# Cleanroom linear slider, 400 mm

**Who needs it**
- Builders of machines for wafers, displays and medical parts. They need a motor-driven slide that carries a tool or tray without shedding dust or grease into the room.
- Volume: 2,400 a year.

**Performance**
- Stroke 400 mm, speed 800 mm/s, level mounting only.
- Payload 12 kg at 0.3 g. Its centre may overhang 230 mm along the travel from the carriage's middle, at tool-face height.
- Thrust 64 N continuous, 190 N peak.
- Returns to a taught position within 0.02 mm.
- Guide life 10,000 km with the overhung payload.
- Survives running into either end at full speed and load.

**Size and mass**
- Length up to 850 mm, including whatever stands out at the ends, but without the cable.
- Body width up to 105 mm; 135 mm over the air fitting.
- Tool face up to 95 mm above the mounting face.
- Mass up to 7 kg.

**Surroundings**
- Cleanroom, up to 40 °C.
- The machine draws off 30 to 60 litres of air a minute through an 8 mm tube.

**It must fit**
- Machine bed: M6 screws from below, two rows 75 mm apart at 100 mm pitch, and two 6 mm dowels 500 mm apart in one row.
- Tool plate: four M6 on 70 x 60 mm, two 6 mm dowels 60 mm apart.
- Our amplifier: 60 W, 200 V three-phase, internal bus up to 400 V. It needs A, B and Z signals, and pole signals from power-on. One cable, one 15-way plug.

**Service**
- Greased with all covers on.
- Motor and bearings can be replaced.

**Who makes it**
- A small automation builder with hand assembly.
- Our grinders cut straight flanks only, and can't take an assembled bed.

## Design

## What the 12 kg asks of the drive

The carriage will weigh about 1.2 kg, and screw and rotor act like another 2.7 kg. At 0.3 g that is 15.9 kg x 2.94 m/s² = 47 N. With 9 N allowed for strip and guide drag, the axis needs 56 N.

The overhang gives 118 N x 0.23 m = 27 N m in pitch. This sizes the guide.

## Four choices that set the layout

| Choice | Taken | Rejected, and why |
|---|---|---|
| Drive | Ball screw | Toothed belt: 56 N from a 0.19 N m motor needs a pulley of 3.4 mm radius, so it needs a reducer |
| Motor | Rotor built on the screw's end | Packaged motor: adds a coupling's length, and a torsion spring between encoder and screw |
| Guide | Steel rails in the walls of a U-shaped base | Two bought guides with 34 mm blocks beside the nut: 98 mm even across its flange's 30 mm flats, which leaves 3.5 mm a side of the 105 for gaps and wall |
| Seal | Thin steel strip passing through the carriage | Bellows folding to a fifth of their open length need 100 mm at each end. The carriage now stops 20 and 10 mm from its neighbours, so the axis would grow by 170 mm to 928, against 850 |

## Why the lead is 16 mm

At 800 mm/s a 16 mm lead turns at 3,000 rpm. The longest free length of the 12 mm screw is about 509 mm. With a 9.6 mm root, and taken as simply held at both ends, it whirls at about 4,500 rpm. An 8 mm lead would need 6,000 rpm.

A 20 mm lead gives only 0.19 x 2π x 0.86 / 0.020 = 51 N. At 16 mm the motor gives 64 N rated and, from 0.57 N m, about 190 N peak.

A matched angular contact pair, 8 x 22 x 7 mm each, takes the thrust between screw and motor. Its preload is ground in, because both sets of rings are clamped solid. A 6 x 17 x 6 bearing runs at each end with its outer ring free to slide, so the screw can grow with heat.

## A guide made with straight flanks

Each base wall holds a 580 mm rail, and the carriage two of 120 mm. The tracks are 90° vees ground before bonding, which suits our wheels. Each side has 46 balls of 6 mm, about 20 of them under load, with the rows 64 mm apart.

In pitch an end ball takes about 43 N. That all but lifts one pair of its contacts off their 24 N preload, so the other pair carries 43 x √2 = 61 N. On a flat flank that is about 2.6 GPa; the tracks dent from 4.6 GPa.

We can't grind the bed with its rails in, so straightness comes from assembly. The left rail lies on its groove's floor. The right has 0.2 mm behind it and fifteen M4 set screws at 40 mm pitch. They are set until the drag is even, before the epoxy cures.

## Hitting the end

Full speed stores 0.5 x 15.9 x 0.8² = 5.1 J, and the motor adds about 1.1 J. A ring 30 mm across and 20 mm long, squeezed 6 mm, stops this with about 2.1 kN. I design for 3 kN because the rubber stiffens. The rear ring meets the nut's flange and the front one the carriage, so the main blow bypasses the screw.

## Keeping the dust inside

The strip is 48 mm wide over a 37 mm slot, so it overlaps each lip by 5.5 mm. Rubber magnets hold it down. Inside the carriage it climbs 8 mm over ribbed guides and clears the metal by 1 mm. At a bend radius of 57 mm, 0.1 mm steel sees 200,000 x 0.1 / (2 x 57) = 175 MPa. Suction leaves through a G1/8 port in either wall; one is plugged.

## Pieces and how they are made

The base's section is about 1,160 mm². Over 710 mm that is 2.2 kg in aluminium; steel would take 6.5 of the 7 kg.

| Pieces | Material | Process and what it asks |
|---|---|---|
| Base, carriage, side covers | 6063-T6 | Extruded, constant section; fits milled, then anodised |
| Base and carriage rails | 100Cr6 | Milled, hardened, ground; relief slot for the wheel |
| Motor housing, bearing plate, front bracket, rear plate, motor cover | A380 | Die-cast with draft; bearing seats bored |
| Seal strip | 430 stainless | Laser-cut; must be magnetic |
| Strip clamps, carriage cover | 304 stainless | Laser-cut; cover bent |
| Bearing retainer | C45 | Laser-cut, zinc plated |
| Rotor sleeve, spacer | 11SMnPb30 | Turned |
| Encoder hub | Brass C360 | Turned |
| Encoder board | FR4 | Etched and populated |
| Return caps and guides, strip guides, end pieces | Acetal | Moulded |
| Encoder cap | ABS | Moulded |
| Ball wires | 301 spring steel | Cut to length |
| Buffers | TPU | Cut from tube |

At 2,400 a year, dies pay their way on the five castings, whose bosses, shelves and ribs would otherwise be milled from solid. Screw with nut, motor parts, bearings, balls, magnets, connectors and fittings are bought.

## Motor, encoder and wiring

The stator slides into a 50 mm seat, where a dog-point screw stops it turning. The rotor magnet is bonded to a keyed sleeve, clamped by a nut behind it. Neither stator nor sleeve is bonded in place, so the thrust pair comes out again.

A magnetic encoder on the shaft's end gives 2,048 counts a turn, or 16 / 2,048 = 0.008 mm. It also gives the pole signals from power-on.

One cable enters through a gland and parts into three motor cores, an encoder lead and an earth wire. Service loops let the rear plate come back 40 mm for unplugging. No cable goes to the carriage.

## Order of assembly and service

1. Bond the rails; fit nipples, caps and wires to the carriage, and click in the balls.
2. Slide the carriage in and set the right rail.
3. Pass the screw through from behind and bolt the nut while a straight driver reaches it.
4. Fit the housing with its thrust pair, then stator, rotor, rear bearing and encoder.
5. Fit the far bearing, front bracket, wiring and rear plate; set the encoder's zero before closing.
6. Fit side covers, strip, carriage cover and motor cover.

For greasing, the carriage goes to its front stop. Two plugs in the front bracket come out, in line with the nipples.

## Check against the brief

| Target | Verdict |
|---|---|
| Stroke 400 mm | Met, with 5 mm more to each buffer |
| 800 mm/s | Met at 3,000 rpm |
| 12 kg at 0.3 g | Met: 56 N needed, 64 N rated and 190 N peak; the 9 N of drag in it is to be measured |
| 64 / 190 N | Not shown: 64.2 / 192 N at an assumed efficiency of 0.86, which is to be measured, and about 55 / 183 N after 9 N of drag. The buyer must say whether thrust counts at the tool; that would take a larger motor and more than the amplifier's 60 W |
| 0.02 mm repeatability | To be tested; one count is 0.008 mm, but the nut's axial play adds to it when a position is approached from both sides, and the screw's order must still limit that play |
| 10,000 km | To be tested; estimate 20,000 km |
| End impact | To be tested; track pressure estimated at 3.7 GPa |
| Length 850 mm | Met: 758 from gland to front plugs |
| Width 105 / 135 mm | Met: 95 over the port plug, 120.5 over the elbow too |
| Tool face 95 mm | Met: 84 |
| Mass 7 kg | Met on the estimate of 5.7 kg; to be weighed |
| Cleanliness at 30 to 60 l/min | To be tested |
| 40 °C room | To be tested; encoder air estimated at 64 °C, line driver rated to 85 |
| Bed, tool plate, amplifier, air tube | Met: M6 in rows 75 mm apart at 100 mm pitch, dowels 500 mm apart; M6 on 70 x 60 mm, dowels 60 mm apart; 60 W, 200 V motor, A, B, Z and pole signals, one 15-way plug; 8 mm tube |
| Greasing; motor and bearing replacement | Met, but a new rotor also needs a new encoder board, because the zero is burnt in |
| Straight-flank grinding, no bed grinding | Met: 90° vees, ground before bonding |

**Weak spots that remain**
- There is no brake, and the screw runs back under load, so the axis must stay level.
- A payload centred 50 mm above the tool face brings the impact estimate to 4.4 GPa, close to denting. The brief puts the centre at tool-face height; one higher than those 50 mm would need buffers with more travel.
- Setting fifteen rail screws and clicking in 92 balls is slow handwork, whose hours at 2,400 a year must be worked out before release.
- The C10 screw limits absolute accuracy, which the brief doesn't specify.

design.py (build123d, millimetres) builds the pieces and their assembly, and ends with product, the parts list, where each made piece names the folder of its shop programs. Its other words: bodies: what moves as one, the first standing still; joins: how the copies of a body hold; joints: a tree, each at 0 in the pose drawn; stops: copies that meet at the end of a range; couples: gears, screws, belts and cables; cables: drawn only; order: each copy with the way it comes from, and how far; show: about six seconds of the product at work; stands: false if it is held, hung or bolted down; mounted: what a wall, door or bench holds; bends: pressed aside as the other moves; carries: the load of its use; yearly: how many are made in a year; spec: the ratings, loads, sizes and flows of such a product; drives: what moves each axis; tools: tool points with their payload; unit: two parts of one bought reducer or screw. Part 1 of 3:

FILE: design.py
"""Cleanroom ball screw slider: 60 W built-in servo, 16 mm lead, 400 mm stroke."""
import math
from functools import cache

from build123d import *


# ---------------------------------------------------------------- the whole axis
LENGTH, WIDTH, DECK = 730, 94, 62  # x runs from the rear face; the deck is the top of the side covers
EDGE_R = 3  # the rounded shoulder that runs round the deck
REAR_DEPTH, FRONT_PLATE, END_FOOT = 15, 5, 0.5  # the end plates stand clear of the mounting face
BODY_LENGTH = LENGTH - REAR_DEPTH - FRONT_PLATE
BODY_END = REAR_DEPTH + BODY_LENGTH
AXIS_Z = 40  # screw and motor
STROKE, OVERTRAVEL, LEAD = 400, 5, 16
THRUST, PEAK_THRUST = 64, 190  # newtons, from 0.19 and 0.57 N m through the lead
HOME_X = 221  # the carriage's middle at home; at its stops it stands 20 off the motor cover and 10 off the front clamp
CARRIAGE_X = 343
DRAFT, ROOT_R, STOCK = 1, 0.6, 0.4  # on castings: degrees of draft, inside radius, machining stock
LEAD_IN, EDGE = 0.5, 0.3  # chamfers at seats, and at small holes and edges
GLUE, SLIP = 0.04, 0.02  # play across a bonded seat, and of a piloted part in its H7 seat
DOWEL_PRESS, RING_PRESS = 0.03, 0.005  # interference of dowels and of the end bearings' k5 journals
PITCH = {2: 0.4, 3: 0.5, 4: 0.7, 6: 1}
CLEAR = {2: 2.4, 3: 3.4, 4: 4.5}
PORT_D, PORT_PITCH, PORT_DRILL = 9.73, 0.907, 8.8  # G1/8

# ---------------------------------------------------------------- ball guide
# Balls and block are sized for flat flanks: C = 11.8 kN. The rated 28 N m in pitch gives 2.6 GPa and 20,000 km, 40 N m in yaw 2.8 GPa and 9,000 km;
# a runaway into a buffer with the overhung payload gives 3.7 GPa, and the tracks dent from 4.6.
BALL_D, BALLS_A_SIDE, BLOCK_L = 6, 46, 120
TRACK_Y, TRACK_Z = 32, 23
TRACK_D = BALL_D - 0.004  # light preload, 24 N a contact
MOUTH, MOUTH_L = 0.3, 3  # every track opens by so much at its ends
CROWN, CROWN_L = 0.02, 9  # and the carriage's are eased, so that a ball takes up its load gradually
RELIEF_W, RELIEF_DEPTH, RELIEF_R = 3.5, 5.5, 1.5  # the wheel's run-out at the vee's root; it carries grease, and the retaining wire runs in it
TURN_R, RETURN_D = 6.5, 6.5
TURN_Y, RETURN_Y = TRACK_Y - TURN_R, TRACK_Y - 2 * TURN_R
TURN_RUN = math.pi * BALL_D / 2 / math.asin(BALL_D / 2 / TURN_R)  # what a turn holds of the train, whose balls touch along chords
BALL_PITCH = 2 * (BLOCK_L + TURN_RUN) / BALLS_A_SIDE
BALL_RUNS = [s * (k + 0.5) * BALL_PITCH for k in reversed(range(BALLS_A_SIDE // 2)) for s in (1, -1)]  # from the row's middle, in the order of filling
RAIL_H, RAIL_T, RAIL_GAP, RAIL_EDGE = 9, 6.5, 1, 0.3
RAIL_BACK = RAIL_GAP + RAIL_T  # from the balls' centres to a groove's floor
BASE_RAIL_LENGTH = 580
# The rails slide into slow epoxy. The left one lies on its groove's floor. The right one has room behind it: with the carriage beside
# each screw in turn, it is set until the drag is even over the stroke, and the epoxy then cures behind it.
RAIL_SET, RAIL_SCREW_L, RAIL_SCREW_PITCH, RAIL_SCREW_COUNT = 0.2, 5, 40, 15
RAIL_SCREW_XS = [BODY_LENGTH - BASE_RAIL_LENGTH / 2 + (k - (RAIL_SCREW_COUNT - 1) / 2) * RAIL_SCREW_PITCH for k in range(RAIL_SCREW_COUNT)]
WIRE_D, WIRE_Y, WIRE_SEAT, WIRE_PLAY = 1, TRACK_Y + RELIEF_DEPTH - RELIEF_W / 2, 4, 0.2  # keeps the balls in when the carriage is off the base

# ---------------------------------------------------------------- base
BASE_Y, WALL_Y, UPPER_WALL_Y, FLOOR_Z, FLOOR_SLOPE, WALL_STEP_Z = 45, 33, 36, 11, 4, 30
CHAMBER_Y, CHAMBER_Z = (1.25, 28), (2, 9)
MOUNT_Y, MOUNT_PITCH, MOUNT_FIRST, MOUNT_COUNT, MOUNT_DEPTH = 37.5, 100, 70, 7, 12
MOUNT_HOLES = [(MOUNT_FIRST + k * MOUNT_PITCH, s * MOUNT_Y) for s in (-1, 1) for k in range(MOUNT_COUNT)]
MOUNT_DOWELS = [(MOUNT_FIRST + k * MOUNT_PITCH, -MOUNT_Y) for k in (0.5, MOUNT_COUNT - 1.5)]
DOWEL_D, DOWEL_DEPTH = 6, 10  # H7, in the underside and in the tool pads
BOLT_Y = 40.5  # the middle of the upper wall
END_HOLES = [(s * y, z) for y, z in ((MOUNT_Y, FLOOR_Z), (BOLT_Y, 35)) for s in (-1, 1)]
FRONT_DOWELS = [(s * BOLT_Y, 4.5) for s in (-1, 1)]  # they put the screw's far bearing on the guide's axis
TAP_DEPTH, FRONT_TAP = 8, 9.5  # cover and bracket screws
SIDE_SCREW_XS, SIDE_SCREW_Z = [15 + 136 * k for k in range(6)], 10
SIDE_HOLE, SIDE_SINK_D, SIDE_SCREW_L = 3.6, 6.3, 8  # ISO 7046 M3, flush with the covers
PORT_X, PORT_Z, PORT_DEPTH, PORT_RUN_OUT, PORT_BORE, PORT_REACH, PORT_WINDOW = 395, 12.5, 8, 1.5, 6, 17, 18
ELBOW_H, ELBOW_REACH, ELBOW_D, ELBOW_SWIVEL, TUBE_D = 20, 23.5, 15, 35, 8  # the suction elbow looks back and up

# ---------------------------------------------------------------- side covers and seal strip
COVER_T, COVER_FOOT, COVER_GAP = 2, 1, 0.25
COVER_ENDS = (COVER_GAP, BODY_LENGTH - COVER_GAP)  # clear of both end plates
SLOT_Y, LIP_T, LIP_Y = 18.5, 3.5, 25
MAGNET_Y, MAGNET_W, MAGNET_T, MAGNET_PLAY = 21.6, 3, 1.4, 0.2
NOTCH_LENGTH, NOTCH_Y, NOTCH_R = 102.5, 39, 3  # opens the deck under the motor cover
STRIP_W, STRIP_T = 48, 0.1
STRIP_LIFT, STRIP_R, STRIP_ANGLE, CREST_X = 8, 57, 21, 30  # its wave inside the carriage
STRIP_SIN, STRIP_COS = math.sin(math.radians(STRIP_ANGLE)), math.cos(math.radians(STRIP_ANGLE))
STRIP_SLOPE = (STRIP_LIFT - 2 * STRIP_R * (1 - STRIP_COS)) / STRIP_SIN  # the straight between two arcs
WAVE_FOOT = CREST_X + 2 * STRIP_R * STRIP_SIN + STRIP_SLOPE * STRIP_COS
CLAMP_XS, CLAMP_L, CLAMP_W, CLAMP_T, CLAMP_R, CLAMP_SCREW_Y = (108.5, 716), 38, 9, 2, 3, 13.5
STRIP_START, STRIP_SET = 102.5, 3  # under the motor cover, where slots set its tension; pulled right back, its end stays clear of the housing
STRIP_ENDS = (STRIP_START - CARRIAGE_X, LENGTH - 1.5 - CARRIAGE_X)
SHELF_T = 6  # the seats of the clamps

# ---------------------------------------------------------------- rear plate and motor cover
REAR_WALL, REAR_CORNER_R, REAR_BOSS_D, REAR_RIB, REAR_SINK_D, REAR_SINK = 2.5, 7, 8.6, 3, 7, 1.2
GLAND_Z, GLAND_D, GLAND_PITCH, GLAND_AF, GLAND_LENGTH, GLAND_THREAD = 18.5, 18.6, 1.41, 22, 25, 7  # PG11
GLAND_RING, GLAND_NUT_AF, GLAND_NUT = 1, 24, 5
CABLE_D, SLEEVE_D = 10, 14
HOOD_X, HOOD_LENGTH, HOOD_W, HOOD_H = 2.5, 118, 89, 17
HOOD_LEAN, HOOD_CORNER_R, HOOD_TOP_R, HOOD_WALL = 15, 7, 6, 2.2
HOOD_SCREW_X, HOOD_SCREW_Y, HOOD_SINK_D, HOOD_SINK = 106, 31, 8.6, 4.4
HOOD_BOSS_D, HOOD_LUG_X, HOOD_LUG_T, HOOD_LUG_DROP, HOOD_LAND = 8.4, 22, 2.2, 2.5, 0.25
HOOD_SLIT, SLIT_W = 0.6, STRIP_W + 2  # where the strip passes under the motor cover and the carriage's ends

# ---------------------------------------------------------------- motor, from the housing's rear face
HOUSING_X, HOUSING_D, CUP_DEPTH, CUP_WALL = 52, 57, 44, 4
STATOR_D, STATOR_BORE, STATOR_X, STACK, WINDING, TEETH, TOOTH_W, YOKE = 50, 27, 10, 22, 4, 9, 5, 3.5
STATOR_SEAT, WINDING_ROOM = STATOR_X + STACK, 47.4
EAR_CIRCLE, EAR_D = 29.5, 8.4
EARS = [(EAR_CIRCLE * math.cos(a), EAR_CIRCLE * math.sin(a)) for a in (math.radians(45 + 90 * k) for k in range(4))]
DOG_D, DOG_L, DOG_PLAY, STATOR_GROOVE, STATOR_SCREW_L = 2.5, 2, 0.1, 1, 8  # a dog-point screw in a fifth ear clocks and holds the stator
STATOR_SCREW_X, TOP_EAR_Z = STATOR_X + STACK / 2, EAR_CIRCLE + EAR_D / 2
FOOT_X, FOOT_Y, FOOT_T, FOOT_PAD_Y, FOOT_PAD_R = 2, 44.5, 5.5, 29, 5.5
FOOT_PAD_END = CUP_DEPTH - 0.3
FOOT_BOLTS = [(x, s * BOLT_Y) for s in (-1, 1) for x in (16, 38)]
FOOT_DOWELS, FOOT_DOWEL_D, FOOT_DOWEL_L = [(27, s * BOLT_Y) for s in (-1, 1)], 4, 12
EARTH_AT, TERMINAL_T, WASHER_T = (8, -33.5), 0.75, 0.5
SHELF_YS, SHELF_END = (9, 36), 64.5
THRUST_BORE, THRUST_D, THRUST_W = 8, 22, 7
THRUST_END = CUP_DEPTH + 2 * THRUST_W
HUB_D, HUB_END, NOSE_BORE, EAR_R = 30, 62, 17, 0.8
RETAINER_D, RETAINER_BORE, RETAINER_T, RETAINER_CIRCLE, RETAINER_BOSS_D, RETAINER_BOSS_END = 40, 17.5, 2.5, 15.5, 7, 56
RETAINER_HOLES = [(RETAINER_CIRCLE * u, RETAINER_CIRCLE * v) for u, v in ((1, 0), (0, 1), (-1, 0), (0, -1))]
RETAINER_TAP, RETAINER_FACE = 6.5, CUP_DEPTH + 0.3  # the outer rings stand proud of this face, so that the retainer clamps them
SPACER_D, SPACER_BORE, SPACER_L, LOCKNUT_T = 12, 8.1, 2.5, 4
ROTOR_D, ROTOR_BORE, ROTOR_L, POLES = 26, 20, 24, 6
# One nut behind the rotor clamps sleeve, spacer and inner rings, so that rotor, stator, thrust pair and screw all come out again.
SLEEVE_SEAT, SLEEVE_COLLAR, SLEEVE_NECK, SLEEVE_COLLAR_D, SLEEVE_NECK_D = 24.5, 1.5, 7, 23, 14
SLEEVE_L = SLEEVE_SEAT + SLEEVE_COLLAR + SLEEVE_NECK
SLEEVE_X, JOURNAL_X = CUP_DEPTH - SPACER_L - SLEEVE_L, 3  # the sleeve's rear face, and the shaft's shoulder for the rear bearing
KEY, KEY_L, KEY_X, KEY_SUNK, KEYWAY_TO = 2, 10, 21, 1.2, 5
END_BORE, END_D, END_W, END_RING_D = 6, 17, 6, 9.6  # the 606 bearings at both ends
PLATE_D, PLATE_T, PLATE_HUB_D, PLATE_HUB_BACK, PLATE_LIP_D = 56, 4, 23, 5, 13
SPIGOT_L, SPIGOT_BORE, SPIGOT_PLAY, END_FLOAT = 2.5, 46.5, 0.03, 0.3
SOCKET_Z, SOCKET_W, SOCKET_H, SOCKET_X, WINDOW_PLAY = -18, 13.8, 6.4, -8, 0.8  # the stator's socket, three ways at 4.2 mm pitch
SOCKET_DEPTH, SOCKET_GRIP = 9.6, 10  # what its plug stands in it and out of it

# ---------------------------------------------------------------- encoder
# An AS5047D reads a magnet on the shaft's end. It gives A, B and Z, 2048 counts a turn, and from power-on the pole signals U, V and W.
# Its zero is burnt in on the finished axis, with the rotor held by direct current on the pole mark that lies nearest to home. Z and the
# pole signals are then in phase with the rotor, and Z comes 5 +- 2.7 mm off the rear buffer, which leaves the whole stroke on every axis.
ENCODER_BORE, ENCODER_HUB_D, ENCODER_HUB_L, ENCODER_COLLAR_D, ENCODER_COLLAR_L = 5, 13, 9.5, 8.6, 2.5
TARGET_D, TARGET_T, SHAFT_FLAT, SHAFT_END, HUB_SCREW_X = 6, 2.5, 0.5, -10, -8  # the steel shaft ends short of the magnet
ENCODER_END = JOURNAL_X - END_W  # its collar bears on the rear bearing
ENCODER_X = ENCODER_END - ENCODER_COLLAR_L - ENCODER_HUB_L  # the magnet's face
BOARD_X = ENCODER_X - 2.5  # leaves 1.3 between magnet and chip
BOARD_D, BOARD_FLAT, BOARD_T, BOARD_SCREW_Y, BOARD_BOSS_D, BOARD_HOLE, BOARD_TAP = 32, 11.5, 1.6, 13, 5, 2.2, 5.5
HEADER_Z, HEADER_W, HEADER_H, HEADER_L, HEADER_DEPTH, HEADER_GRIP = -6, 22, 4.2, 4, 3, 2.5  # the board's socket, JST GH
HEADER_WAYS, HEADER_PITCH = 15, 1.25
CAP_WALL, CAP_H, CAP_PLAY, CAP_EAR_Y, CAP_EAR_D, CAP_EAR_T = 1.5, 20, 0.8, 21.5, 6, 2

# ---------------------------------------------------------------- ball screw, buffers and front bracket
SCREW_D, SCREW_STARTS, SCREW_TURNS = 12, 2, 36
GROOVE_W, GROOVE_DEPTH = 3, 1.2  # the two flanks of each ball groove are drawn straight
SCREW_X = HOUSING_X + THRUST_END  # its shoulder on the thrust pair
THREAD_LENGTH, FRONT_JOURNAL, CLIP_T, CLIP_GROOVE = 592, 8.5, 0.7, 5.7
NUT_D, NUT_L, FLANGE_D, FLANGE_T, FLANGE_FLATS, NUT_SINK_D, NUT_SINK = 24, 30, 41, 10, 30, 7.6, 4.4
NUT_CIRCLE, NUT_ANGLE = 16, math.radians(30)
NUT_OIL_Y, NUT_OIL_D = 17, 3  # a grease hole at each side of the flange's seating face leads in to the balls
NUT_HOLES = [(s * NUT_CIRCLE * math.cos(NUT_ANGLE), t * NUT_CIRCLE * math.sin(NUT_ANGLE)) for s in (-1, 1) for t in (-1, 1)]
BUFFER_D, BUFFER_BORE, BUFFER_L, BUFFER_SEAT = 30, 20, 20, 6  # 90 to 95 Shore A: a runaway at full speed and load squeezes it 6 mm at most, with 2.2 to 3 kN
NOSE_D, NOSE_SHOULDER_D, RIDGE_D, RIDGES = 20.4, 26.5, 2.4, 6

# ---------------------------------------------------------------- carriage
CARRIAGE_L, CARRIAGE_W, CARRIAGE_TOP = 151, 90, 82
PAD_TOP, PAD_L, PAD_W, PAD_PITCH, PAD_Y, PAD_TAP = 84, 21, 10, 35, 30, 14
PADS = [(k * PAD_PITCH, s * PAD_Y) for s in (-1, 1) for k in (-1, 0, 1)]
LID_SCREWS = [(k * PAD_PITCH / 2, s * PAD_Y) for s in (-1, 1) for k in (-1, 1)]
LID_T, LID_R, LID_GAP, PAD_PLAY, END_WALL = 1, 1, 0.3, 0.4, 2.5  # the cover runs the whole length, over the end pieces
LID_SEAT = CARRIAGE_TOP - LID_T
BLOCK_Y, BLOCK_ZS, BLOCK_BORE = 31, (15, 31), 23
SHOULDER_Y, SHOULDER_Z, WAIST_Y, NECK_Y, NECK_Z = 26, 38, 19.5, 17.5, 57.5
WING_Y, WING_ZS, LEDGE_Z, POCKET_R = 43.5, (63, 69), 68, 4.5
NUT_X, RECESS_Y, RECESS_Z, RECESS_SLOPE = FLANGE_T - BLOCK_L / 2, 21, 24, (7, 9)  # the nut's flange is let into the rear face
NIPPLE_Z, NIPPLE_TAP, GREASE_X, GREASE_PLUG, THROTTLE_D = 34.5, 6, 50, 4, 1.6  # the throttle shares the grease between guide and nut
GREASE_MEET, GREASE_LAP, NUT_WAY_D = 16, 1.5, 5  # the drillings from nipple and nut meet here, and each runs a little past
CAP_SCREW, CAP_PEG, PEG_D, PEG_L = (7.5, 20), (12.5, 18), 3, 3
BRIDGE_T, BRIDGE_TOP, TURN_WALL, TURN_H, CAP_Y = 3.5, 23.5, 2.1, 14, 32.5
SCOOP_XS, SCOOP_PLAY = (3.2, 9), 0.35
INSERT_R, INSERT_PLAY, INSERT_PEG_D, INSERT_PEG_Z, INSERT_PEG_X, INSERT_PRESS = TURN_R - RETURN_D / 2, 0.05, 1.6, 5.1, 6.5, 0.1
GUIDE_L, GUIDE_Y, GUIDE_FLOOR, GUIDE_RIB, GUIDE_SCREW = 20, 17, 3, 2.6, (40, 10)
ARM_T, ARM_SCREW, SHOE_L, SHOE_T, SHOE_YS = 2, (54, 39.4), 11, 1.5, (-21, -7, 7, 21)
END_GAP, END_SLIT, SHOE_GAP = 1, 1.5, 0.5  # under the end pieces: over the side covers, over the strip, and at the shoes
TRAVEL = (HOME_X - OVERTRAVEL - CARRIAGE_X, HOME_X + STROKE + OVERTRAVEL - CARRIAGE_X)
REAR_STOP_X = CARRIAGE_X + TRAVEL[0] - BLOCK_L / 2
FRONT_STOP_X = CARRIAGE_X + TRAVEL[1] + BLOCK_L / 2
REAR_SHOULDER = REAR_STOP_X - BUFFER_L - HOUSING_X  # where the buffers seat, on the housing and on the bracket
FRONT_SHOULDER = FRONT_STOP_X + BUFFER_L - BODY_END
NOSE_END, FRONT_TIP = REAR_SHOULDER + BUFFER_SEAT, FRONT_SHOULDER - BUFFER_SEAT
FRONT_SEAT, FRONT_SHELF, FRONT_SHELF_Y, FRONT_SHELF_T = 10, 19, 17.5, 2.5
FRONT_RIB_Y, FRONT_RIB_Z, FRONT_RIB_T, FRONT_RIB_DEPTH = 44, 3.5, 4, 16  # over the base's walls
FRONT_PAD, FRONT_PAD_INSET = 0.3, 0.5  # the milled land that meets the base's end

PLUG_PITCH, PLUG_WAYS, PLUG_L, PLUG_WALL = 4.2, (5, 3), 24, 0.9
PLUG_FACE, PLUG_WAY, PLUG_ROW = (-69, -19, 184), (0, -0.25, 1), (0.7, -0.7, -0.15)

UP = (Align.CENTER, Align.CENTER, Align.MIN)
DOWN = (Align.CENTER, Align.CENTER, Align.MAX)
SLOPE = math.tan(math.radians(DRAFT))


# ================================================================ shared features
def across(x, way=1):
    """The plane across the travel at x, facing forward or back; its sketch has z upward."""
    return Plane((x, 0, 0), x_dir=(0, way, 0), z_dir=(way, 0, 0))


def seat(point, way):
    """A place on a face that looks along way."""
    return Plane(point, z_dir=way).location


def mirrored(half):
    """A whole outline from its right half, which runs from the bottom to the top."""
    return half + [(-c[0], *c[1:]) for c in reversed(half)]


def outline(corners, plane):
    """A closed sketch through (u, v), or (u, v, radius) where the corner is rounded."""
    with BuildSketch(plane) as sketch:
        Polygon(*[c[:2] for c in corners], align=None)
        for u, v, *radius in corners:
            if radius:
                fillet(sketch.vertices().sort_by_distance((u, v))[0], radius[0])
    return sketch.sketch


def pilot_depth(d, depth):
    """A blind hole is drilled three pitches past its thread."""
    return depth + 3 * PITCH[d]


class Bore(BasePartObject):
    """Steps of (diameter, depth) down from the present locations; lead chamfers the mouth."""

    def __init__(self, *steps, lead=0):
        corners, top = [(0, 0)], 0
        for d, depth in steps:
            corners += [(d / 2, -top), (d / 2, -depth)]
            top = depth
        if lead:
            corners[1:2] = [(steps[0][0] / 2 + lead, 0), (steps[0][0] / 2, -lead)]
        wire = Wire.make_polygon([(r, 0, z) for r, z in corners + [(0, -top)]])
        super().__init__(Solid.revolve(Face(wire), 360, Axis.Z), mode=Mode.SUBTRACT)


class TappedHole(Bore):
    """A blind metric thread, with the rest of its tapping hole."""

    def __init__(self, d, depth):
        super().__init__((d, depth), (d - PITCH[d], pilot_depth(d, depth)))


class Boss(BasePartObject):
    """A round boss, or a cored hole, that narrows by its draft from d at the present locations."""

    def __init__(self, d, height, draft=DRAFT, mode=Mode.ADD):
        super().__init__(Solid.make_cone(d / 2, d / 2 - height * math.tan(math.radians(draft)), height), mode=mode)


def roots(part, where):
    """The sharp inside edges of a casting or moulding whose middles lie where(point) says."""
    sides, found = {}, []
    for face in part.faces():
        for edge in face.edges():
            sides.setdefault(edge, []).append(face)
    for edge, faces in sides.items():
        if len(faces) == 2 and where(middle := edge @ 0.5):
            a, b = (face.normal_at(middle) for face in faces)
            if a.dot(b) < 0.9 and part.is_inside(middle + (a - b).normalized() / 20 + (a + b).normalized() / 200):
                found.append(edge)
    return found


def turned(corners):
    """A solid of revolution about z through (radius, z)."""
    with BuildPart() as piece:
        revolve(outline(corners, Plane.XZ), axis=Axis.Z)
    return piece.part


# ================================================================ base and guide
def groove(mouth, floor, stock):
    """The corners of a rail's groove from below, with a lead-in at its mouth; stock is what the mill takes off."""
    way, half = math.copysign(1, floor - mouth), RAIL_H / 2 - stock
    lower = [(mouth, half + stock + EDGE), (mouth + way * (EDGE + stock), half), (floor - way * stock, half)]
    return [(y, TRACK_Z - z) for y, z in lower] + [(y, TRACK_Z + z) for y, z in reversed(lower)]


def base_section(stock=0):
    """The U of the base; stock is what the mill takes off the underside, the wall tops and the rail grooves."""
    return mirrored([
        (BASE_Y, -stock), (BASE_Y, AXIS_Z + stock), (UPPER_WALL_Y, AXIS_Z + stock),
        (UPPER_WALL_Y, WALL_STEP_Z + UPPER_WALL_Y - WALL_Y, 2), (WALL_Y, WALL_STEP_Z, 1),
        *reversed(groove(WALL_Y, TRACK_Y + RAIL_BACK, stock)),
        (WALL_Y, FLOOR_Z + FLOOR_SLOPE, 2), (WALL_Y - FLOOR_SLOPE, FLOOR_Z, 2)])


def base_chambers():
    (y0, y1), (z0, z1) = CHAMBER_Y, CHAMBER_Z
    return [[(s * y0, z0, 1.5), (s * y1, z0, 1.5), (s * y1, z1, 1.5), (s * y0, z1, 1.5)] for s in (-1, 1)]


def on_base(holes):
    """The housing's holes, from the base's rear end."""
    return [(HOUSING_X - REAR_DEPTH + x, y) for x, y in holes]


def make_base():
    with BuildPart() as base:
        extrude(outline(base_section(), across(0)), BODY_LENGTH, dir=(1, 0, 0))
        for chamber in base_chambers():
            extrude(outline(chamber, across(0)), BODY_LENGTH, dir=(1, 0, 0), mode=Mode.SUBTRACT)
        with Locations((BODY_LENGTH / 2, -TRACK_Y - RAIL_BACK, TRACK_Z)):  # room to set the right rail
            Box(BODY_LENGTH, 2 * RAIL_SET, RAIL_H, mode=Mode.SUBTRACT)
        with Locations(*[seat((x, -BASE_Y, TRACK_Z), (0, -1, 0)) for x in RAIL_SCREW_XS]):
            Bore((4, BASE_Y - TRACK_Y - RAIL_BACK))
        with Locations(*[seat((x, y, 0), (0, 0, -1)) for x, y in MOUNT_HOLES]):
            TappedHole(6, MOUNT_DEPTH)
        with Locations(*[seat((x, y, 0), (0, 0, -1)) for x, y in MOUNT_DOWELS]):
            Bore((DOWEL_D, DOWEL_DEPTH), lead=EDGE)
        with Locations(*[(x, y, AXIS_Z) for x, y in on_base(FOOT_BOLTS)]):
            TappedHole(4, TAP_DEPTH)
        with Locations(*[(x, y, AXIS_Z) for x, y in on_base(FOOT_DOWELS)]):
            Bore((FOOT_DOWEL_D - DOWEL_PRESS, TAP_DEPTH), (FOOT_DOWEL_D - 0.2, TAP_DEPTH + 1.5), lead=EDGE)
        with Locations(*[seat((0, y, z), (-1, 0, 0)) for y, z in END_HOLES]):
            TappedHole(3, TAP_DEPTH)
        with Locations(*[seat((BODY_LENGTH, y, z), (1, 0, 0)) for y, z in END_HOLES]):
            TappedHole(4, FRONT_TAP)
        with Locations(*[seat((BODY_LENGTH, y, z), (1, 0, 0)) for y, z in FRONT_DOWELS]):
            Bore((FOOT_DOWEL_D - DOWEL_PRESS, TAP_DEPTH), lead=EDGE)
        with Locations(*[seat((x, s * BASE_Y, SIDE_SCREW_Z), (0, s, 0)) for s in (-1, 1) for x in SIDE_SCREW_XS]):
            TappedHole(3, TAP_DEPTH)
        with Locations(*[seat((PORT_X, s * BASE_Y, PORT_Z), (0, s, 0)) for s in (-1, 1)]):  # G1/8 suction ports
            Bore((PORT_D, PORT_DEPTH), (PORT_DRILL, PORT_DEPTH + PORT_RUN_OUT), (PORT_BORE, PORT_REACH))
            with Locations((0, 0, -PORT_REACH)):  # the drill's point
                Cone(0, PORT_BORE / 2, 0.3 * PORT_BORE, align=DOWN, mode=Mode.SUBTRACT)
    return base.part


def rail(length, crown):
    """Along x, with the balls' centres on the axis and the back toward +y."""
    end = [(0, MOUTH), (MOUTH_L, crown * (1 - MOUTH_L / CROWN_L)), *([(CROWN_L, 0)] if crown else [])]
    with BuildPart() as piece:
        with BuildSketch(across(0)) as section:
            with Locations((RAIL_GAP + RAIL_T / 2, 0)):
                Rectangle(RAIL_T, RAIL_H - GLUE)
            chamfer(section.vertices().group_by(Axis.X)[-1], RAIL_EDGE)  # leads into the groove
            RectangleRounded(2 * RELIEF_DEPTH, RELIEF_W, RELIEF_R, mode=Mode.SUBTRACT)
        extrude(amount=length)
        for x, ease in end + [(length - x, ease) for x, ease in reversed(end)]:  # the track
            with BuildSketch(across(x)):
                Rectangle(TRACK_D + 2 * ease, TRACK_D + 2 * ease, rotation=45)
        loft(ruled=True, mode=Mode.SUBTRACT)
    return piece.part


def make_base_rail():
    return rail(BASE_RAIL_LENGTH, 0)


def make_carriage_rail():
    return rail(BLOCK_L, CROWN)


def on_circuit(run):
    """(x, y) of a ball so far from the middle of the loaded row, forward or back, round the turn and into the return bore."""
    angle = math.pi * min(max(abs(run) - BLOCK_L / 2, 0) / TURN_RUN, 1)
    x = min(abs(run), BLOCK_L / 2, BLOCK_L + TURN_RUN - abs(run)) + TURN_R * math.sin(angle)
    return math.copysign(x, run), TURN_Y + TURN_R * math.cos(angle)


WIRE_L = BLOCK_L + 2 * (SCOOP_XS[0] + WIRE_SEAT - WIRE_PLAY)


def make_ball_wire():
    with BuildPart() as wire:
        Cylinder(WIRE_D / 2, WIRE_L)
    return wire.part


# ================================================================ covers and strip
def side_cover_section(side):
    outer, under, lip = WIDTH / 2, DECK - COVER_T, DECK - LIP_T
    near, far, floor = MAGNET_Y - MAGNET_W / 2 - MAGNET_PLAY, MAGNET_Y + MAGNET_W / 2 + MAGNET_PLAY, DECK - MAGNET_T - MAGNET_PLAY
    corners = [
        (BASE_Y, COVER_FOOT, 0.5), (outer, COVER_FOOT, 0.5), (outer, DECK, EDGE_R), (far, DECK), (far, floor), (near, floor), (near, DECK),
        (SLOT_Y, DECK, 0.5), (SLOT_Y, lip, 0.5), (LIP_Y, lip, 1), (LIP_Y + LIP_T - COVER_T, under, 1), (BASE_Y, under, EDGE_R - COVER_T)]
    return [(side * c[0], *c[1:]) for c in corners]


@cache
def make_left_cover():
    with BuildPart() as cover:
        extrude(outline(side_cover_section(1), across(COVER_ENDS[0])), COVER_ENDS[1] - COVER_ENDS[0], dir=(1, 0, 0))
        notch = [(-1, 0), (NOTCH_LENGTH, 0), (NOTCH_LENGTH, NOTCH_Y, NOTCH_R), (-1, NOTCH_Y)]
        extrude(outline(notch, Plane.XY.offset(DECK)), 2 * LIP_T, dir=(0, 0, -1), mode=Mode.SUBTRACT)
        with Locations(*[seat((x, WIDTH / 2, SIDE_SCREW_Z), (0, 1, 0)) for x in SIDE_SCREW_XS]):
            Bore((SIDE_HOLE, COVER_T), lead=(SIDE_SINK_D - SIDE_HOLE) / 2)
        with Locations(seat((PORT_X, WIDTH / 2, PORT_Z), (0, 1, 0))):
            Bore((PORT_WINDOW, COVER_T))
    return cover.part


def make_right_cover():
    with BuildPart() as cover:
        add(make_left_cover())
        mirror(about=Plane.XZ, mode=Mode.REPLACE)
    return cover.part


def make_magnet_strip():
    with BuildPart() as strip:
        Box(COVER_ENDS[1] - NOTCH_LENGTH, MAGNET_W, MAGNET_T, align=(Align.MIN, Align.CENTER, Align.MIN))
    return strip.part


def make_seal_strip():
    """Flat when free; drawn with the wave that the carriage lifts in it."""
    with BuildPart() as strip:
        with BuildSketch(Plane.XZ):
            with BuildLine():
                for t in (0, STRIP_T):
                    Line((-CREST_X, STRIP_LIFT + t), (CREST_X, STRIP_LIFT + t))
                    for s, end in zip((-1, 1), STRIP_ENDS):
                        upper = (s * (CREST_X + (STRIP_R + t) * STRIP_SIN), STRIP_LIFT - STRIP_R + (STRIP_R + t) * STRIP_COS)
                        lower = (s * (WAVE_FOOT - (STRIP_R - t) * STRIP_SIN), STRIP_R - (STRIP_R - t) * STRIP_COS)
                        TangentArc((s * CREST_X, STRIP_LIFT + t), upper, tangent=(s, 0))
                        Line(upper, lower)
                        TangentArc((s * WAVE_FOOT, t), lower, tangent=(-s, 0))
                        Line((s * WAVE_FOOT, t), (end, t))
                for end in STRIP_ENDS:
                    Line((end, 0), (end, STRIP_T))
            make_face()
        extrude(amount=STRIP_W / 2, both=True)
        with BuildSketch():
            with Locations(*[(CLAMP_XS[0] - CARRIAGE_X, s * CLAMP_SCREW_Y) for s in (-1, 1)]):
                SlotCenterToCenter(STRIP_SET, CLEAR[4])
            with Locations(*[(CLAMP_XS[1] - CARRIAGE_X, s * CLAMP_SCREW_Y) for s in (-1, 1)]):
                Circle(CLEAR[4] / 2)
        extrude(amount=STRIP_T, mode=Mode.SUBTRACT)
    return strip.part


def make_strip_clamp():
    with BuildPart() as clamp:
        with BuildSketch():
            RectangleRounded(CLAMP_W, CLAMP_L, CLAMP_R)
            with GridLocations(0, 2 * CLAMP_SCREW_Y, 1, 2):
                Circle(CLEAR[4] / 2, mode=Mode.SUBTRACT)
        extrude(amount=CLAMP_T)
    return clamp.part


def rear_plate_body(inset):
    """The rear plate's skin, or what lies so far inside it."""
    with BuildPart() as body:
        with BuildSketch(across(REAR_DEPTH, -1)):
            with Locations((0, (DECK + END_FOOT) / 2)):
                Rectangle(WIDTH - 2 * inset, DECK - END_FOOT - 2 * inset)
        extrude(amount=REAR_DEPTH - inset, taper=DRAFT * (2 if inset else 1))
        fillet(body.edges().filter_by(Axis.Z).group_by(Axis.X)[0], REAR_CORNER_R - inset)
        for level, radius in ((-1, EDGE_R), (0, 1)):
            rim = body.faces().sort_by(Axis.Z)[level].edges()
            fillet([e for e in rim if e.center().X < REAR_DEPTH - 1], max(radius - inset, 1))
    return body.part


def make_rear_plate():
    with BuildPart() as plate:
        add(rear_plate_body(0))
        add(rear_plate_body(REAR_WALL), mode=Mode.SUBTRACT)
        for y, z in END_HOLES:  # bosses, tied to the side walls
            with BuildPart():
                with BuildSketch(across(1)):
                    with Locations((y, z)):
                        Circle(REAR_BOSS_D / 2)
                    with Locations((y + math.copysign(REAR_BOSS_D / 2, y), z)):
                        SlotCenterToCenter(REAR_BOSS_D, REAR_BOSS_D if abs(y) == BOLT_Y else REAR_RIB)
                extrude(amount=REAR_DEPTH - 1, taper=2 * DRAFT)
                add(rear_plate_body(0), mode=Mode.INTERSECT)
        fillet(roots(plate.part, lambda p: p.X > REAR_DEPTH / 2), ROOT_R)
        with Locations(*[seat((0, y, z), (1, 0, 0)) for y, z in END_HOLES]):
            Boss(REAR_SINK_D, REAR_SINK, 5, mode=Mode.SUBTRACT)
        with Locations(*[seat((REAR_DEPTH, y, z), (-1, 0, 0)) for y, z in END_HOLES]):
            Boss(CLEAR[3] + 0.7, REAR_DEPTH, 1.5, mode=Mode.SUBTRACT)
        with Locations(seat((REAR_WALL, 0, GLAND_Z), (-1, 0, 0))):
            Boss(GLAND_D + 0.6, REAR_WALL, 3, mode=Mode.SUBTRACT)
    return plate.part


def hood_body(inset):
    """The motor cover's skin, or what lies so far inside it."""
    shift = inset / math.cos(math.radians(HOOD_LEAN))
    with BuildPart() as body:
        with BuildSketch():
            with Locations((HOOD_LENGTH / 2, 0)):
                Rectangle(HOOD_LENGTH - 2 * shift, HOOD_W - 2 * shift)
        extrude(amount=HOOD_H - inset, taper=HOOD_LEAN)
        fillet(body.edges().group_by(Axis.Z)[1], HOOD_CORNER_R - inset)
        fillet(body.faces().sort_by(Axis.Z)[-1].edges(), HOOD_TOP_R - inset)
    return body.part


HOOD_SCREWS = [(HOOD_SCREW_X - HOOD_X, s * HOOD_SCREW_Y) for s in (-1, 1)]


def make_motor_cover():
    floor = HOOD_H - HOOD_SINK
    with BuildPart() as cover:
        add(hood_body(0))
        add(hood_body(HOOD_WALL), mode=Mode.SUBTRACT)
        with BuildPart():
            with Locations(*[seat((x, y, HOOD_H), (0, 0, -1)) for x, y in HOOD_SCREWS]):
                Boss(HOOD_SINK_D + 4, HOOD_SINK + HOOD_WALL, 3)
                Boss(HOOD_BOSS_D + 1.2, HOOD_H, 2)
            with BuildSketch(Plane((0, 0, HOOD_H), z_dir=(0, 0, -1), x_dir=(1, 0, 0))):  # ribs over the lugs
                with Locations(*[(HOOD_LUG_X, s * (NOTCH_Y + 2)) for s in (-1, 1)]):
                    Rectangle(HOOD_LUG_T + 0.9, 12)
            extrude(amount=HOOD_H, taper=1.5)
            add(hood_body(HOOD_WALL / 2), mode=Mode.INTERSECT)
        fillet(roots(cover.part, lambda p: p.X < HOOD_LENGTH / 2 or p.Z > floor), ROOT_R)
        with Locations(*[seat((HOOD_LUG_X, s * (NOTCH_Y - 1.2), 0), (0, 0, -1)) for s in (-1, 1)]):  # lugs that find the deck's opening
            Boss(HOOD_LUG_T - 0.2, HOOD_LUG_DROP, 8)
        with Locations(*[seat((x, y, HOOD_H), (0, 0, -1)) for x, y in HOOD_SCREWS]):
            Boss(HOOD_SINK_D, HOOD_SINK, 3, mode=Mode.SUBTRACT)
        with Locations(*HOOD_SCREWS):
            Boss(CLEAR[4] + 0.7, floor, 1.5, mode=Mode.SUBTRACT)
        with Locations((HOOD_LENGTH, 0, 0)):  # the strip passes under the front rim
            Box(4 * HOOD_WALL, SLIT_W, 2 * HOOD_SLIT, mode=Mode.SUBTRACT)
        split(bisect_by=across(HOOD_LAND))  # where the gate is trimmed
    return cover.part


# ================================================================ motor housing, bearing plate and front bracket
def buffer_nose(root, shoulder, way):
    """A solid nose from root with a buffer's shoulder and spigot; ridges on the spigot bite into the buffer."""
    length = abs(shoulder - root)
    with BuildPart() as nose:
        with Locations(across(root, way)):
            Boss(NOSE_SHOULDER_D + 2 * SLOPE * length, length)
        with Locations(across(shoulder, way)):
            Boss(NOSE_D + 2 * SLOPE * BUFFER_SEAT, BUFFER_SEAT)
        chamfer(nose.edges().filter_by(GeomType.CIRCLE).sort_by(Axis.X)[-1 if way > 0 else 0], LEAD_IN)
        with Locations(across(shoulder, way)):
            with PolarLocations(NOSE_D / 2 - 0.5, RIDGES, start_angle=30):
                Boss(RIDGE_D, BUFFER_SEAT - 2, 3)
        fillet(roots(nose.part, lambda p: abs(p.X - shoulder) < 0.01), ROOT_R)
    return nose.part


@cache
def cast_motor_housing():
    """As it leaves the die, which parts where the cup meets its floor."""
    top, flange = DECK - AXIS_Z + STOCK, CUP_DEPTH + CUP_WALL
    with BuildPart() as casting:
        for way, length in ((-1, CUP_DEPTH + STOCK), (1, CUP_WALL)):
            with Locations(across(CUP_DEPTH, way)):
                Boss(HOUSING_D, length)
                with Locations(*EARS, (0, EAR_CIRCLE)):
                    Boss(EAR_D, length)
            with BuildSketch(across(CUP_DEPTH, way)):  # feet
                with Locations((0, FOOT_T / 2)):
                    Rectangle(2 * FOOT_Y, FOOT_T + 2)
            extrude(amount=min(length, CUP_DEPTH - FOOT_X), taper=DRAFT / 2)
        with BuildSketch(across(CUP_DEPTH)):  # the wall that carries the shelves
            with Locations((0, top / 2 + 1.1)):
                Rectangle(2 * SHELF_YS[1] + 1, top - 1.2)
        extrude(amount=CUP_WALL, taper=DRAFT)
        with BuildSketch(across(flange)):  # shelves for the strip clamp and the motor cover
            with GridLocations(sum(SHELF_YS), 0, 2, 1):
                with Locations((0, top - (SHELF_T + STOCK) / 2)):
                    Rectangle(SHELF_YS[1] - SHELF_YS[0], SHELF_T + STOCK + 0.4)
        extrude(amount=SHELF_END - flange, taper=DRAFT)
        with Locations(across(flange)):
            Boss(HUB_D + 1, HUB_END - flange, 2)
            with Locations(*RETAINER_HOLES):
                Boss(RETAINER_BOSS_D, RETAINER_BOSS_END - flange, 2)
        fillet(roots(casting.part, lambda p: p.X > CUP_DEPTH and math.hypot(p.Y, p.Z) < RETAINER_D / 2), ROOT_R)
        fillet(roots(casting.part, lambda p: FOOT_X + 1 < p.X < CUP_DEPTH - 1 and abs(p.Z) > 2 * FOOT_T), EAR_R)
        add(buffer_nose(HUB_END, REAR_SHOULDER, 1))
        for x, d, to in ((-STOCK, STATOR_D - 0.6, STATOR_SEAT - STOCK), (STATOR_SEAT - STOCK, WINDING_ROOM, CUP_DEPTH - STOCK),
                         (CUP_DEPTH - STOCK, THRUST_D - 0.6, THRUST_END - STOCK), (THRUST_END - STOCK, NOSE_BORE, NOSE_END)):
            with Locations(across(x)):
                Boss(d, to - x, mode=Mode.SUBTRACT)
        fillet(roots(casting.part, lambda p: abs(p.X - CUP_DEPTH + STOCK) < 0.01 and math.hypot(p.Y, p.Z) < STATOR_D / 2), ROOT_R)
    return casting.part


HOUSING_TOP_HOLES = [(x - HOUSING_X, s * y) for x, y in ((CLAMP_XS[0], CLAMP_SCREW_Y), (HOOD_SCREW_X, HOOD_SCREW_Y)) for s in (-1, 1)]
SHELF_CUT = CUP_DEPTH + CUP_WALL + 0.3


def make_motor_housing():
    deck = DECK - AXIS_Z
    with BuildPart() as housing:
        add(cast_motor_housing())
        split(bisect_by=across(0))
        with Locations(across(0, -1)):  # stator seat and the retainer's face
            Bore((STATOR_D, STATOR_SEAT), (RETAINER_D + 1, RETAINER_FACE), lead=LEAD_IN)
        with Locations(across(RETAINER_FACE, -1)):
            Bore((THRUST_D, THRUST_END - RETAINER_FACE), lead=LEAD_IN)
            with Locations(*RETAINER_HOLES):
                TappedHole(3, RETAINER_TAP)
        with Locations(across(0, -1)):
            with Locations(*EARS):
                TappedHole(3, TAP_DEPTH)
        for s in (-1, 1):  # the feet are faced on both sides
            for z, end in ((-2, SHELF_END), (FOOT_T, FOOT_PAD_END)):
                pad = [(0, s * FOOT_PAD_Y), (end, s * FOOT_PAD_Y, FOOT_PAD_R), (end, s * WIDTH), (0, s * WIDTH)]
                extrude(outline(pad, Plane.XY.offset(z)), 2, dir=(0, 0, 1), mode=Mode.SUBTRACT)
        with Locations((SHELF_CUT, 0, deck)):
            Box(SHELF_END, WIDTH, 2, align=(Align.MIN, Align.CENTER, Align.MIN), mode=Mode.SUBTRACT)
        with Locations(*[(x, y, FOOT_T) for x, y in FOOT_BOLTS]):
            Bore((CLEAR[4], FOOT_T))
        with Locations(*[(x, y, FOOT_T) for x, y in FOOT_DOWELS]):  # as loose here as they are tight in the base
            Bore((FOOT_DOWEL_D + DOWEL_PRESS, FOOT_T), lead=EDGE)
        with Locations((*EARTH_AT, FOOT_T)):
            Bore((4, FOOT_T))
        with Locations(*[(x, y, deck) for x, y in HOUSING_TOP_HOLES]):
            Bore((4, SHELF_T + 0.5))
        with Locations((STATOR_SCREW_X, 0, TOP_EAR_Z)):
            Bore((4, TOP_EAR_Z - STATOR_D / 2 + 1))
    return housing.part


BOARD_SCREWS = [(s * BOARD_SCREW_Y, 0) for s in (-1, 1)]
CAP_SCREWS = [(s * CAP_EAR_Y, 0) for s in (-1, 1)]


@cache
def cast_bearing_plate():
    """As it leaves the die, which parts at the face toward the housing."""
    with BuildPart() as casting:
        with Locations(across(STOCK, -1)):
            Boss(PLATE_D, PLATE_T + STOCK, 2)
            Boss(PLATE_HUB_D, PLATE_HUB_BACK + STOCK, 2)
            with Locations(*EARS):
                Boss(EAR_D - 0.4, PLATE_T + STOCK, 2)
        with Locations(across(-PLATE_T, -1)):
            with Locations(*BOARD_SCREWS):
                Boss(BOARD_BOSS_D + 0.4, -BOARD_X - PLATE_T)
        with Locations(across(STOCK)):
            Boss(STATOR_D + 2 * STOCK, SPIGOT_L - STOCK, 2)
        with Locations(across(SPIGOT_L, -1)):
            Boss(SPIGOT_BORE, SPIGOT_L, 5, mode=Mode.SUBTRACT)
        with Locations(across(0)):
            Boss(PLATE_HUB_D, JOURNAL_X, 2)
        with Locations(across(JOURNAL_X, -1)):
            Boss(END_D - 0.6, END_W, 2, mode=Mode.SUBTRACT)
            Boss(PLATE_LIP_D + 0.6, JOURNAL_X + PLATE_HUB_BACK, 2, mode=Mode.SUBTRACT)
        with Locations(across(STOCK, -1)):
            with Locations(*EARS):
                Boss(CLEAR[3] + 0.3, PLATE_T + STOCK, 2, mode=Mode.SUBTRACT)
        fillet(roots(casting.part, lambda p: math.hypot(p.Y, p.Z) < STATOR_D / 2 + 1), ROOT_R)
        with BuildSketch(across(ROOT_R, -1)):  # window for the stator's socket
            with Locations((0, SOCKET_Z)):
                RectangleRounded(SOCKET_W + 2 * WINDOW_PLAY, SOCKET_H + 2 * WINDOW_PLAY, 1)
        extrude(amount=PLATE_T + ROOT_R, taper=2, mode=Mode.SUBTRACT)
    return casting.part


def make_bearing_plate():
    with BuildPart() as plate:
        add(cast_bearing_plate())
        r = (STATOR_D - SPIGOT_PLAY) / 2  # the face and the spigot that centres it in the housing's stator seat
        revolve(outline([(0, r), (SPIGOT_L - EDGE, r), (SPIGOT_L, r - EDGE), (SPIGOT_L, PLATE_D), (0, PLATE_D)], Plane.XY), axis=Axis.X, mode=Mode.SUBTRACT)
        with Locations(across(JOURNAL_X)):
            Bore((END_D, END_W + END_FLOAT), lead=EDGE)
        with Locations(across(BOARD_X, -1)):
            with Locations(*BOARD_SCREWS):
                TappedHole(2, BOARD_TAP)
        with Locations(across(-PLATE_T, -1)):
            with Locations(*CAP_SCREWS):
                Bore((2, PLATE_T))
    return plate.part


FRONT_TOP_HOLES = [(CLAMP_XS[1] - BODY_END, s * CLAMP_SCREW_Y) for s in (-1, 1)]


GREASE_PORTS = [(s * RETURN_Y, NIPPLE_Z - AXIS_Z) for s in (-1, 1)]  # in line with the carriage's nipples


@cache
def cast_front_bracket():
    """As it leaves the die, which parts at the face toward the base. The strip clamp's shelf fills the slot's end."""
    top, shelf, inset = DECK - AXIS_Z, FRONT_SHELF + FRONT_PAD, FRONT_PAD_INSET
    draft, inner = shelf * SLOPE, across(FRONT_PAD, -1)
    land = [(BASE_Y - inset, END_FOOT + inset, 1), (BASE_Y - inset, AXIS_Z - inset, 1), (WALL_Y + inset, AXIS_Z - inset, 1), (WALL_Y + inset, FLOOR_Z - inset, 3)]
    with BuildPart() as casting:
        extrude(outline(mirrored([(WIDTH / 2, END_FOOT - AXIS_Z, 1), (WIDTH / 2, top, EDGE_R)]), across(FRONT_PAD)), FRONT_PLATE - FRONT_PAD, dir=(1, 0, 0), taper=3)
        add(buffer_nose(FRONT_PAD, FRONT_SHOULDER, -1))
        with BuildSketch(inner):  # the rib carries the buffer's blow out to the upper screws
            with Locations((0, FRONT_RIB_Z)):
                RectangleRounded(2 * FRONT_RIB_Y, FRONT_RIB_T, 1.5)
        extrude(amount=FRONT_RIB_DEPTH, taper=2 * DRAFT)
        fillet(roots(casting.part, lambda p: p.X > FRONT_SHOULDER + 1), ROOT_R)
        extrude(outline(mirrored([(y, z - AXIS_Z, r) for y, z, r in land]), inner), FRONT_PAD + STOCK, dir=(-1, 0, 0))
        with BuildSketch(inner):
            with Locations((0, top + (STOCK - SHELF_T) / 2)):
                Rectangle(2 * (FRONT_SHELF_Y + draft), SHELF_T + STOCK + 2 * draft)
            with Locations((0, top - FRONT_SHELF_T - draft)):  # thin between its screws
                RectangleRounded(2 * SHELF_YS[0], 2 * SHELF_T, 1, align=(Align.CENTER, Align.MAX), mode=Mode.SUBTRACT)
        extrude(amount=shelf, taper=DRAFT)
        with Locations(across(FRONT_TIP)):
            Boss(END_D - 0.6, FRONT_PAD - FRONT_TIP, mode=Mode.SUBTRACT)
        fillet(roots(casting.part, lambda p: math.hypot(p.Y, p.Z) < END_D / 2), ROOT_R)
        with Locations(*[seat((-STOCK, y, z - AXIS_Z), (1, 0, 0)) for y, z in END_HOLES]):
            Boss(CLEAR[4] + 0.6, FRONT_PLATE + STOCK, 3, mode=Mode.SUBTRACT)
    return casting.part


def make_front_bracket():
    with BuildPart() as bracket:
        add(cast_front_bracket())
        split(bisect_by=Plane.XY.offset(DECK - AXIS_Z), keep=Keep.BOTTOM)
        land = mirrored([(BASE_Y, -AXIS_Z), (BASE_Y, 0), (WALL_Y, 0), (WALL_Y, FLOOR_Z + FLOOR_SLOPE - AXIS_Z), (WALL_Y - FLOOR_SLOPE, FLOOR_Z - AXIS_Z)])
        extrude(outline(land, across(0)), 2 * STOCK, dir=(-1, 0, 0), mode=Mode.SUBTRACT)
        with Locations(across(FRONT_TIP, -1)):
            Bore((END_D, FRONT_SEAT), lead=LEAD_IN)
        with Locations(*[seat((0, y, z - AXIS_Z), (-1, 0, 0)) for y, z in FRONT_DOWELS]):
            Bore((FOOT_DOWEL_D + DOWEL_PRESS, FRONT_PLATE), lead=EDGE)
        with Locations(*[seat((FRONT_PLATE, y, z), (1, 0, 0)) for y, z in GREASE_PORTS]):  # G1/8
            Bore((PORT_D, FRONT_PLATE - FRONT_PAD))
        with Locations(*[(x, y, DECK - AXIS_Z) for x, y in FRONT_TOP_HOLES]):
            Bore((4, SHELF_T + 0.5))
    return bracket.part


def make_buffer():
    with BuildPart() as buffer:
        Cylinder(BUFFER_D / 2, BUFFER_L, align=UP)
        Hole(BUFFER_BORE / 2)
    return buffer.part


def make_retainer():
    with BuildPart() as retainer:
        with BuildSketch():
            Circle(RETAINER_D / 2)
            Circle(RETAINER_BORE / 2, mode=Mode.SUBTRACT)
            with Locations(*RETAINER_HOLES):
                Circle(CLEAR[3] / 2, mode=Mode.SUBTRACT)
        extrude(amount=RETAINER_T)
    return retainer.part


def make_spacer():
    with BuildPart() as spacer:
        Cylinder(SPACER_D / 2, SPACER_L, align=UP)
        Hole(SPACER_BORE / 2)
        chamfer(spacer.edges().filter_by(GeomType.CIRCLE), EDGE)
    return spacer.part

def make_rotor_sleeve():
    with BuildPart() as sleeve:
        Cylinder((ROTOR_BORE - GLUE) / 2, SLEEVE_SEAT, align=UP)
        chamfer(sleeve.edges().filter_by(GeomType.CIRCLE).sort_by(Axis.Z)[0], LEAD_IN)
        with Locations((0, 0, SLEEVE_SEAT)):
            Cylinder(SLEEVE_COLLAR_D / 2, SLEEVE_COLLAR, align=UP)
        with Locations((0, 0, SLEEVE_L)):
            Cylinder(SLEEVE_NECK_D / 2, SLEEVE_NECK, align=DOWN)
            Bore((THRUST_BORE, SLEEVE_L), lead=EDGE)
        Box(KEYWAY_TO, KEY, SLEEVE_L, align=(Align.MIN, Align.CENTER, Align.MIN), mode=Mode.SUBTRACT)
    return sleeve.part


# ================================================================ encoder
def make_encoder_hub():
    """With z = 0 on the magnet's face."""
    with BuildPart() as hub:
        Cylinder(ENCODER_HUB_D / 2, ENCODER_HUB_L, align=UP)
        chamfer(hub.edges().filter_by(GeomType.CIRCLE), EDGE)
        with Locations((0, 0, ENCODER_HUB_L)):
            Cylinder(ENCODER_COLLAR_D / 2, ENCODER_COLLAR_L, align=UP)
        with Locations((0, 0, ENCODER_HUB_L + ENCODER_COLLAR_L)):
            Bore((ENCODER_BORE, ENCODER_HUB_L + ENCODER_COLLAR_L), lead=EDGE)
        with Locations(seat((0, 0, 0), (0, 0, -1))):
            Bore((TARGET_D + GLUE, TARGET_T), lead=EDGE)
        with Locations(seat((0, ENCODER_HUB_D / 2, HUB_SCREW_X - ENCODER_X), (0, 1, 0))):
            Bore((3, ENCODER_HUB_D / 2))
    return hub.part


def board_shape(grow, plane):
    """The board's round outline with its flat, grown all round."""
    with BuildSketch(plane) as shape:
        Circle(BOARD_D / 2 + grow)
        with Locations((0, -BOARD_FLAT - grow)):
            Rectangle(2 * BOARD_D, BOARD_D, align=(Align.CENTER, Align.MAX), mode=Mode.SUBTRACT)
        if grow:
            fillet(shape.vertices().group_by(Axis.Y)[0], grow + 0.5)
    return shape.sketch


def make_encoder_board():
    with BuildPart() as board:
        extrude(board_shape(0, Plane.XY), BOARD_T)
        with Locations(*BOARD_SCREWS):
            Hole(BOARD_HOLE / 2)
    return board.part


def make_encoder_cap():
    with BuildPart() as cap:
        extrude(board_shape(CAP_PLAY + CAP_WALL, Plane.XY), CAP_H, taper=DRAFT)
        fillet(cap.faces().sort_by(Axis.Z)[-1].edges(), CAP_WALL)
        with BuildSketch():
            SlotCenterToCenter(2 * CAP_EAR_Y, CAP_EAR_D)
        extrude(amount=CAP_EAR_T, taper=DRAFT)
        extrude(board_shape(CAP_PLAY, Plane.XY), CAP_H - CAP_WALL, taper=DRAFT, mode=Mode.SUBTRACT)
        fillet(roots(cap.part, lambda p: p.Z > CAP_H - 2 * CAP_WALL), ROOT_R)
        with Locations(*CAP_SCREWS):
            Hole(CLEAR[2] / 2)
        with BuildSketch(Plane.XY.offset(CAP_H)):
            with Locations((0, HEADER_Z)):
                RectangleRounded(HEADER_W + 2 * WINDOW_PLAY, HEADER_H + 2 * WINDOW_PLAY, 0.8)
        extrude(amount=-CAP_WALL, mode=Mode.SUBTRACT)
    return cap.part


# ================================================================ carriage
def carriage_section(stock=0):
    """Stock is what the mill takes off the pads and the rail grooves."""
    inner, outer = PAD_Y - PAD_W / 2, PAD_Y + PAD_W / 2
    return mirrored([
        (BLOCK_Y, BLOCK_ZS[0], 1), *groove(BLOCK_Y, TRACK_Y - RAIL_BACK, stock), (BLOCK_Y, BLOCK_ZS[1], 1),
        (SHOULDER_Y, BLOCK_ZS[1], 1), (SHOULDER_Y, SHOULDER_Z, 2), (WAIST_Y, SHOULDER_Z + SHOULDER_Y - WAIST_Y, 2),
        (WAIST_Y, NECK_Z - 3, 2), (NECK_Y, NECK_Z - 1, 1), (NECK_Y, WING_ZS[0], 0.5), (WING_Y, WING_ZS[0], 0.5), (WING_Y, LEDGE_Z, 0.5),
        (outer, LEDGE_Z, 0.4), (outer, PAD_TOP + stock), (inner, PAD_TOP + stock), (inner, WING_ZS[1], 0.5)])


def both_sides(y, z):
    return [(-y, z), (y, z)]


def four(x, y):
    return [(s * x, t * y) for s in (-1, 1) for t in (-1, 1)]


PAD_GAPS = [(PAD_L / 2, PAD_PITCH - PAD_L / 2), (PAD_PITCH + PAD_L / 2, BLOCK_L / 2 + 1)]
GUIDE_TAP, LID_TAP = 5.8, 6.5
GREASE_WAY = BLOCK_L / 2 - GREASE_MEET + GREASE_LAP
NUT_WAYS = [(Vector(NUT_X, s * NUT_OIL_Y, AXIS_Z), Vector(GREASE_MEET, s * RETURN_Y, NIPPLE_Z)) for s in (-1, 1)]
RECESS = [(RECESS_Y - RECESS_SLOPE[0], RECESS_Z, POCKET_R), (RECESS_Y, RECESS_Z + RECESS_SLOPE[1], POCKET_R), (RECESS_Y, CARRIAGE_TOP)]


def make_carriage():
    half, inner = BLOCK_L / 2, PAD_Y - PAD_W / 2
    with BuildPart() as carriage:
        extrude(outline(carriage_section(), across(-half)), BLOCK_L, dir=(1, 0, 0))
        extrude(outline(mirrored(RECESS), across(-half)), FLANGE_T, dir=(1, 0, 0), mode=Mode.SUBTRACT)
        with Locations(across(NUT_X, -1)):
            with Locations((0, AXIS_Z)):
                Bore((NUT_D, NUT_L + 1), (BLOCK_BORE, BLOCK_L), lead=LEAD_IN)  # H7: it pilots the nut
                with Locations(*NUT_HOLES):
                    TappedHole(4, TAP_DEPTH)
        with Locations(across(-half, -1)):
            with Locations(*both_sides(RETURN_Y, TRACK_Z)):
                Bore((RETURN_D, BLOCK_L))
        for s in (-1, 1):
            with Locations(across(s * half, s)):
                with Locations(*both_sides(*CAP_SCREW)):
                    TappedHole(3, TAP_DEPTH)
                with Locations(*both_sides(*CAP_PEG)):
                    Bore((PEG_D, PEG_L + 1), (PEG_D - 0.2, PEG_L + 2.5), lead=EDGE)
            pocket = [(s * CREST_X, -inner, POCKET_R), (s * BLOCK_L, -inner), (s * BLOCK_L, inner), (s * CREST_X, inner, POCKET_R)]
            extrude(outline(pocket, Plane.XY.offset(NECK_Z)), WING_ZS[1] + 1 - NECK_Z, dir=(0, 0, 1), mode=Mode.SUBTRACT)  # the strip climbs here
            for start, end in PAD_GAPS:
                with Locations((s * (start + end) / 2, 0, LID_SEAT)):
                    Box(end - start, CARRIAGE_W, PAD_TOP, align=UP, mode=Mode.SUBTRACT)
        with Locations(*[(x, y, PAD_TOP) for x, y in PADS if x]):  # tool face: four M6 on 70 x 60 and two 6 H7
            TappedHole(6, PAD_TAP)
        with Locations(*[(x, y, PAD_TOP) for x, y in PADS if not x]):
            Bore((DOWEL_D, DOWEL_DEPTH), (DOWEL_D - 0.2, DOWEL_DEPTH + 1.5), lead=EDGE)
        with Locations(*[(x, y, LID_SEAT) for x, y in LID_SCREWS]):
            TappedHole(3, LID_TAP)
        with Locations(*[(x, y, NECK_Z) for x, y in four(*GUIDE_SCREW)]):
            TappedHole(3, GUIDE_TAP)
        with Locations(*[(x, y, LEDGE_Z) for x, y in four(*ARM_SCREW)]):
            Bore((3, LEDGE_Z - WING_ZS[0]))
        with Locations(*[seat((half, y, z), (1, 0, 0)) for y, z in both_sides(RETURN_Y, NIPPLE_Z)]):  # grease: back from the nipples,
            Bore((4, NIPPLE_TAP), (4 - PITCH[4], GREASE_WAY))
        with Locations(*[seat((GREASE_X, y, z), (0, 0, -1)) for y, z in both_sides(RETURN_Y, BLOCK_ZS[0])]):  # down to the return bores,
            Bore((3, TRACK_Z - BLOCK_ZS[0]), (THROTTLE_D, NIPPLE_Z - BLOCK_ZS[0]))
        for mouth, end in NUT_WAYS:  # and on to the nut's flange
            with Locations(seat((mouth + end) / 2, end - mouth)):
                r, reach = NUT_WAY_D / 2, (end - mouth).length / 2 + GREASE_LAP
                add(turned([(0, -reach), (r, -reach), (r, reach), (0, reach + 0.6 * r)]), mode=Mode.SUBTRACT)
    return carriage.part
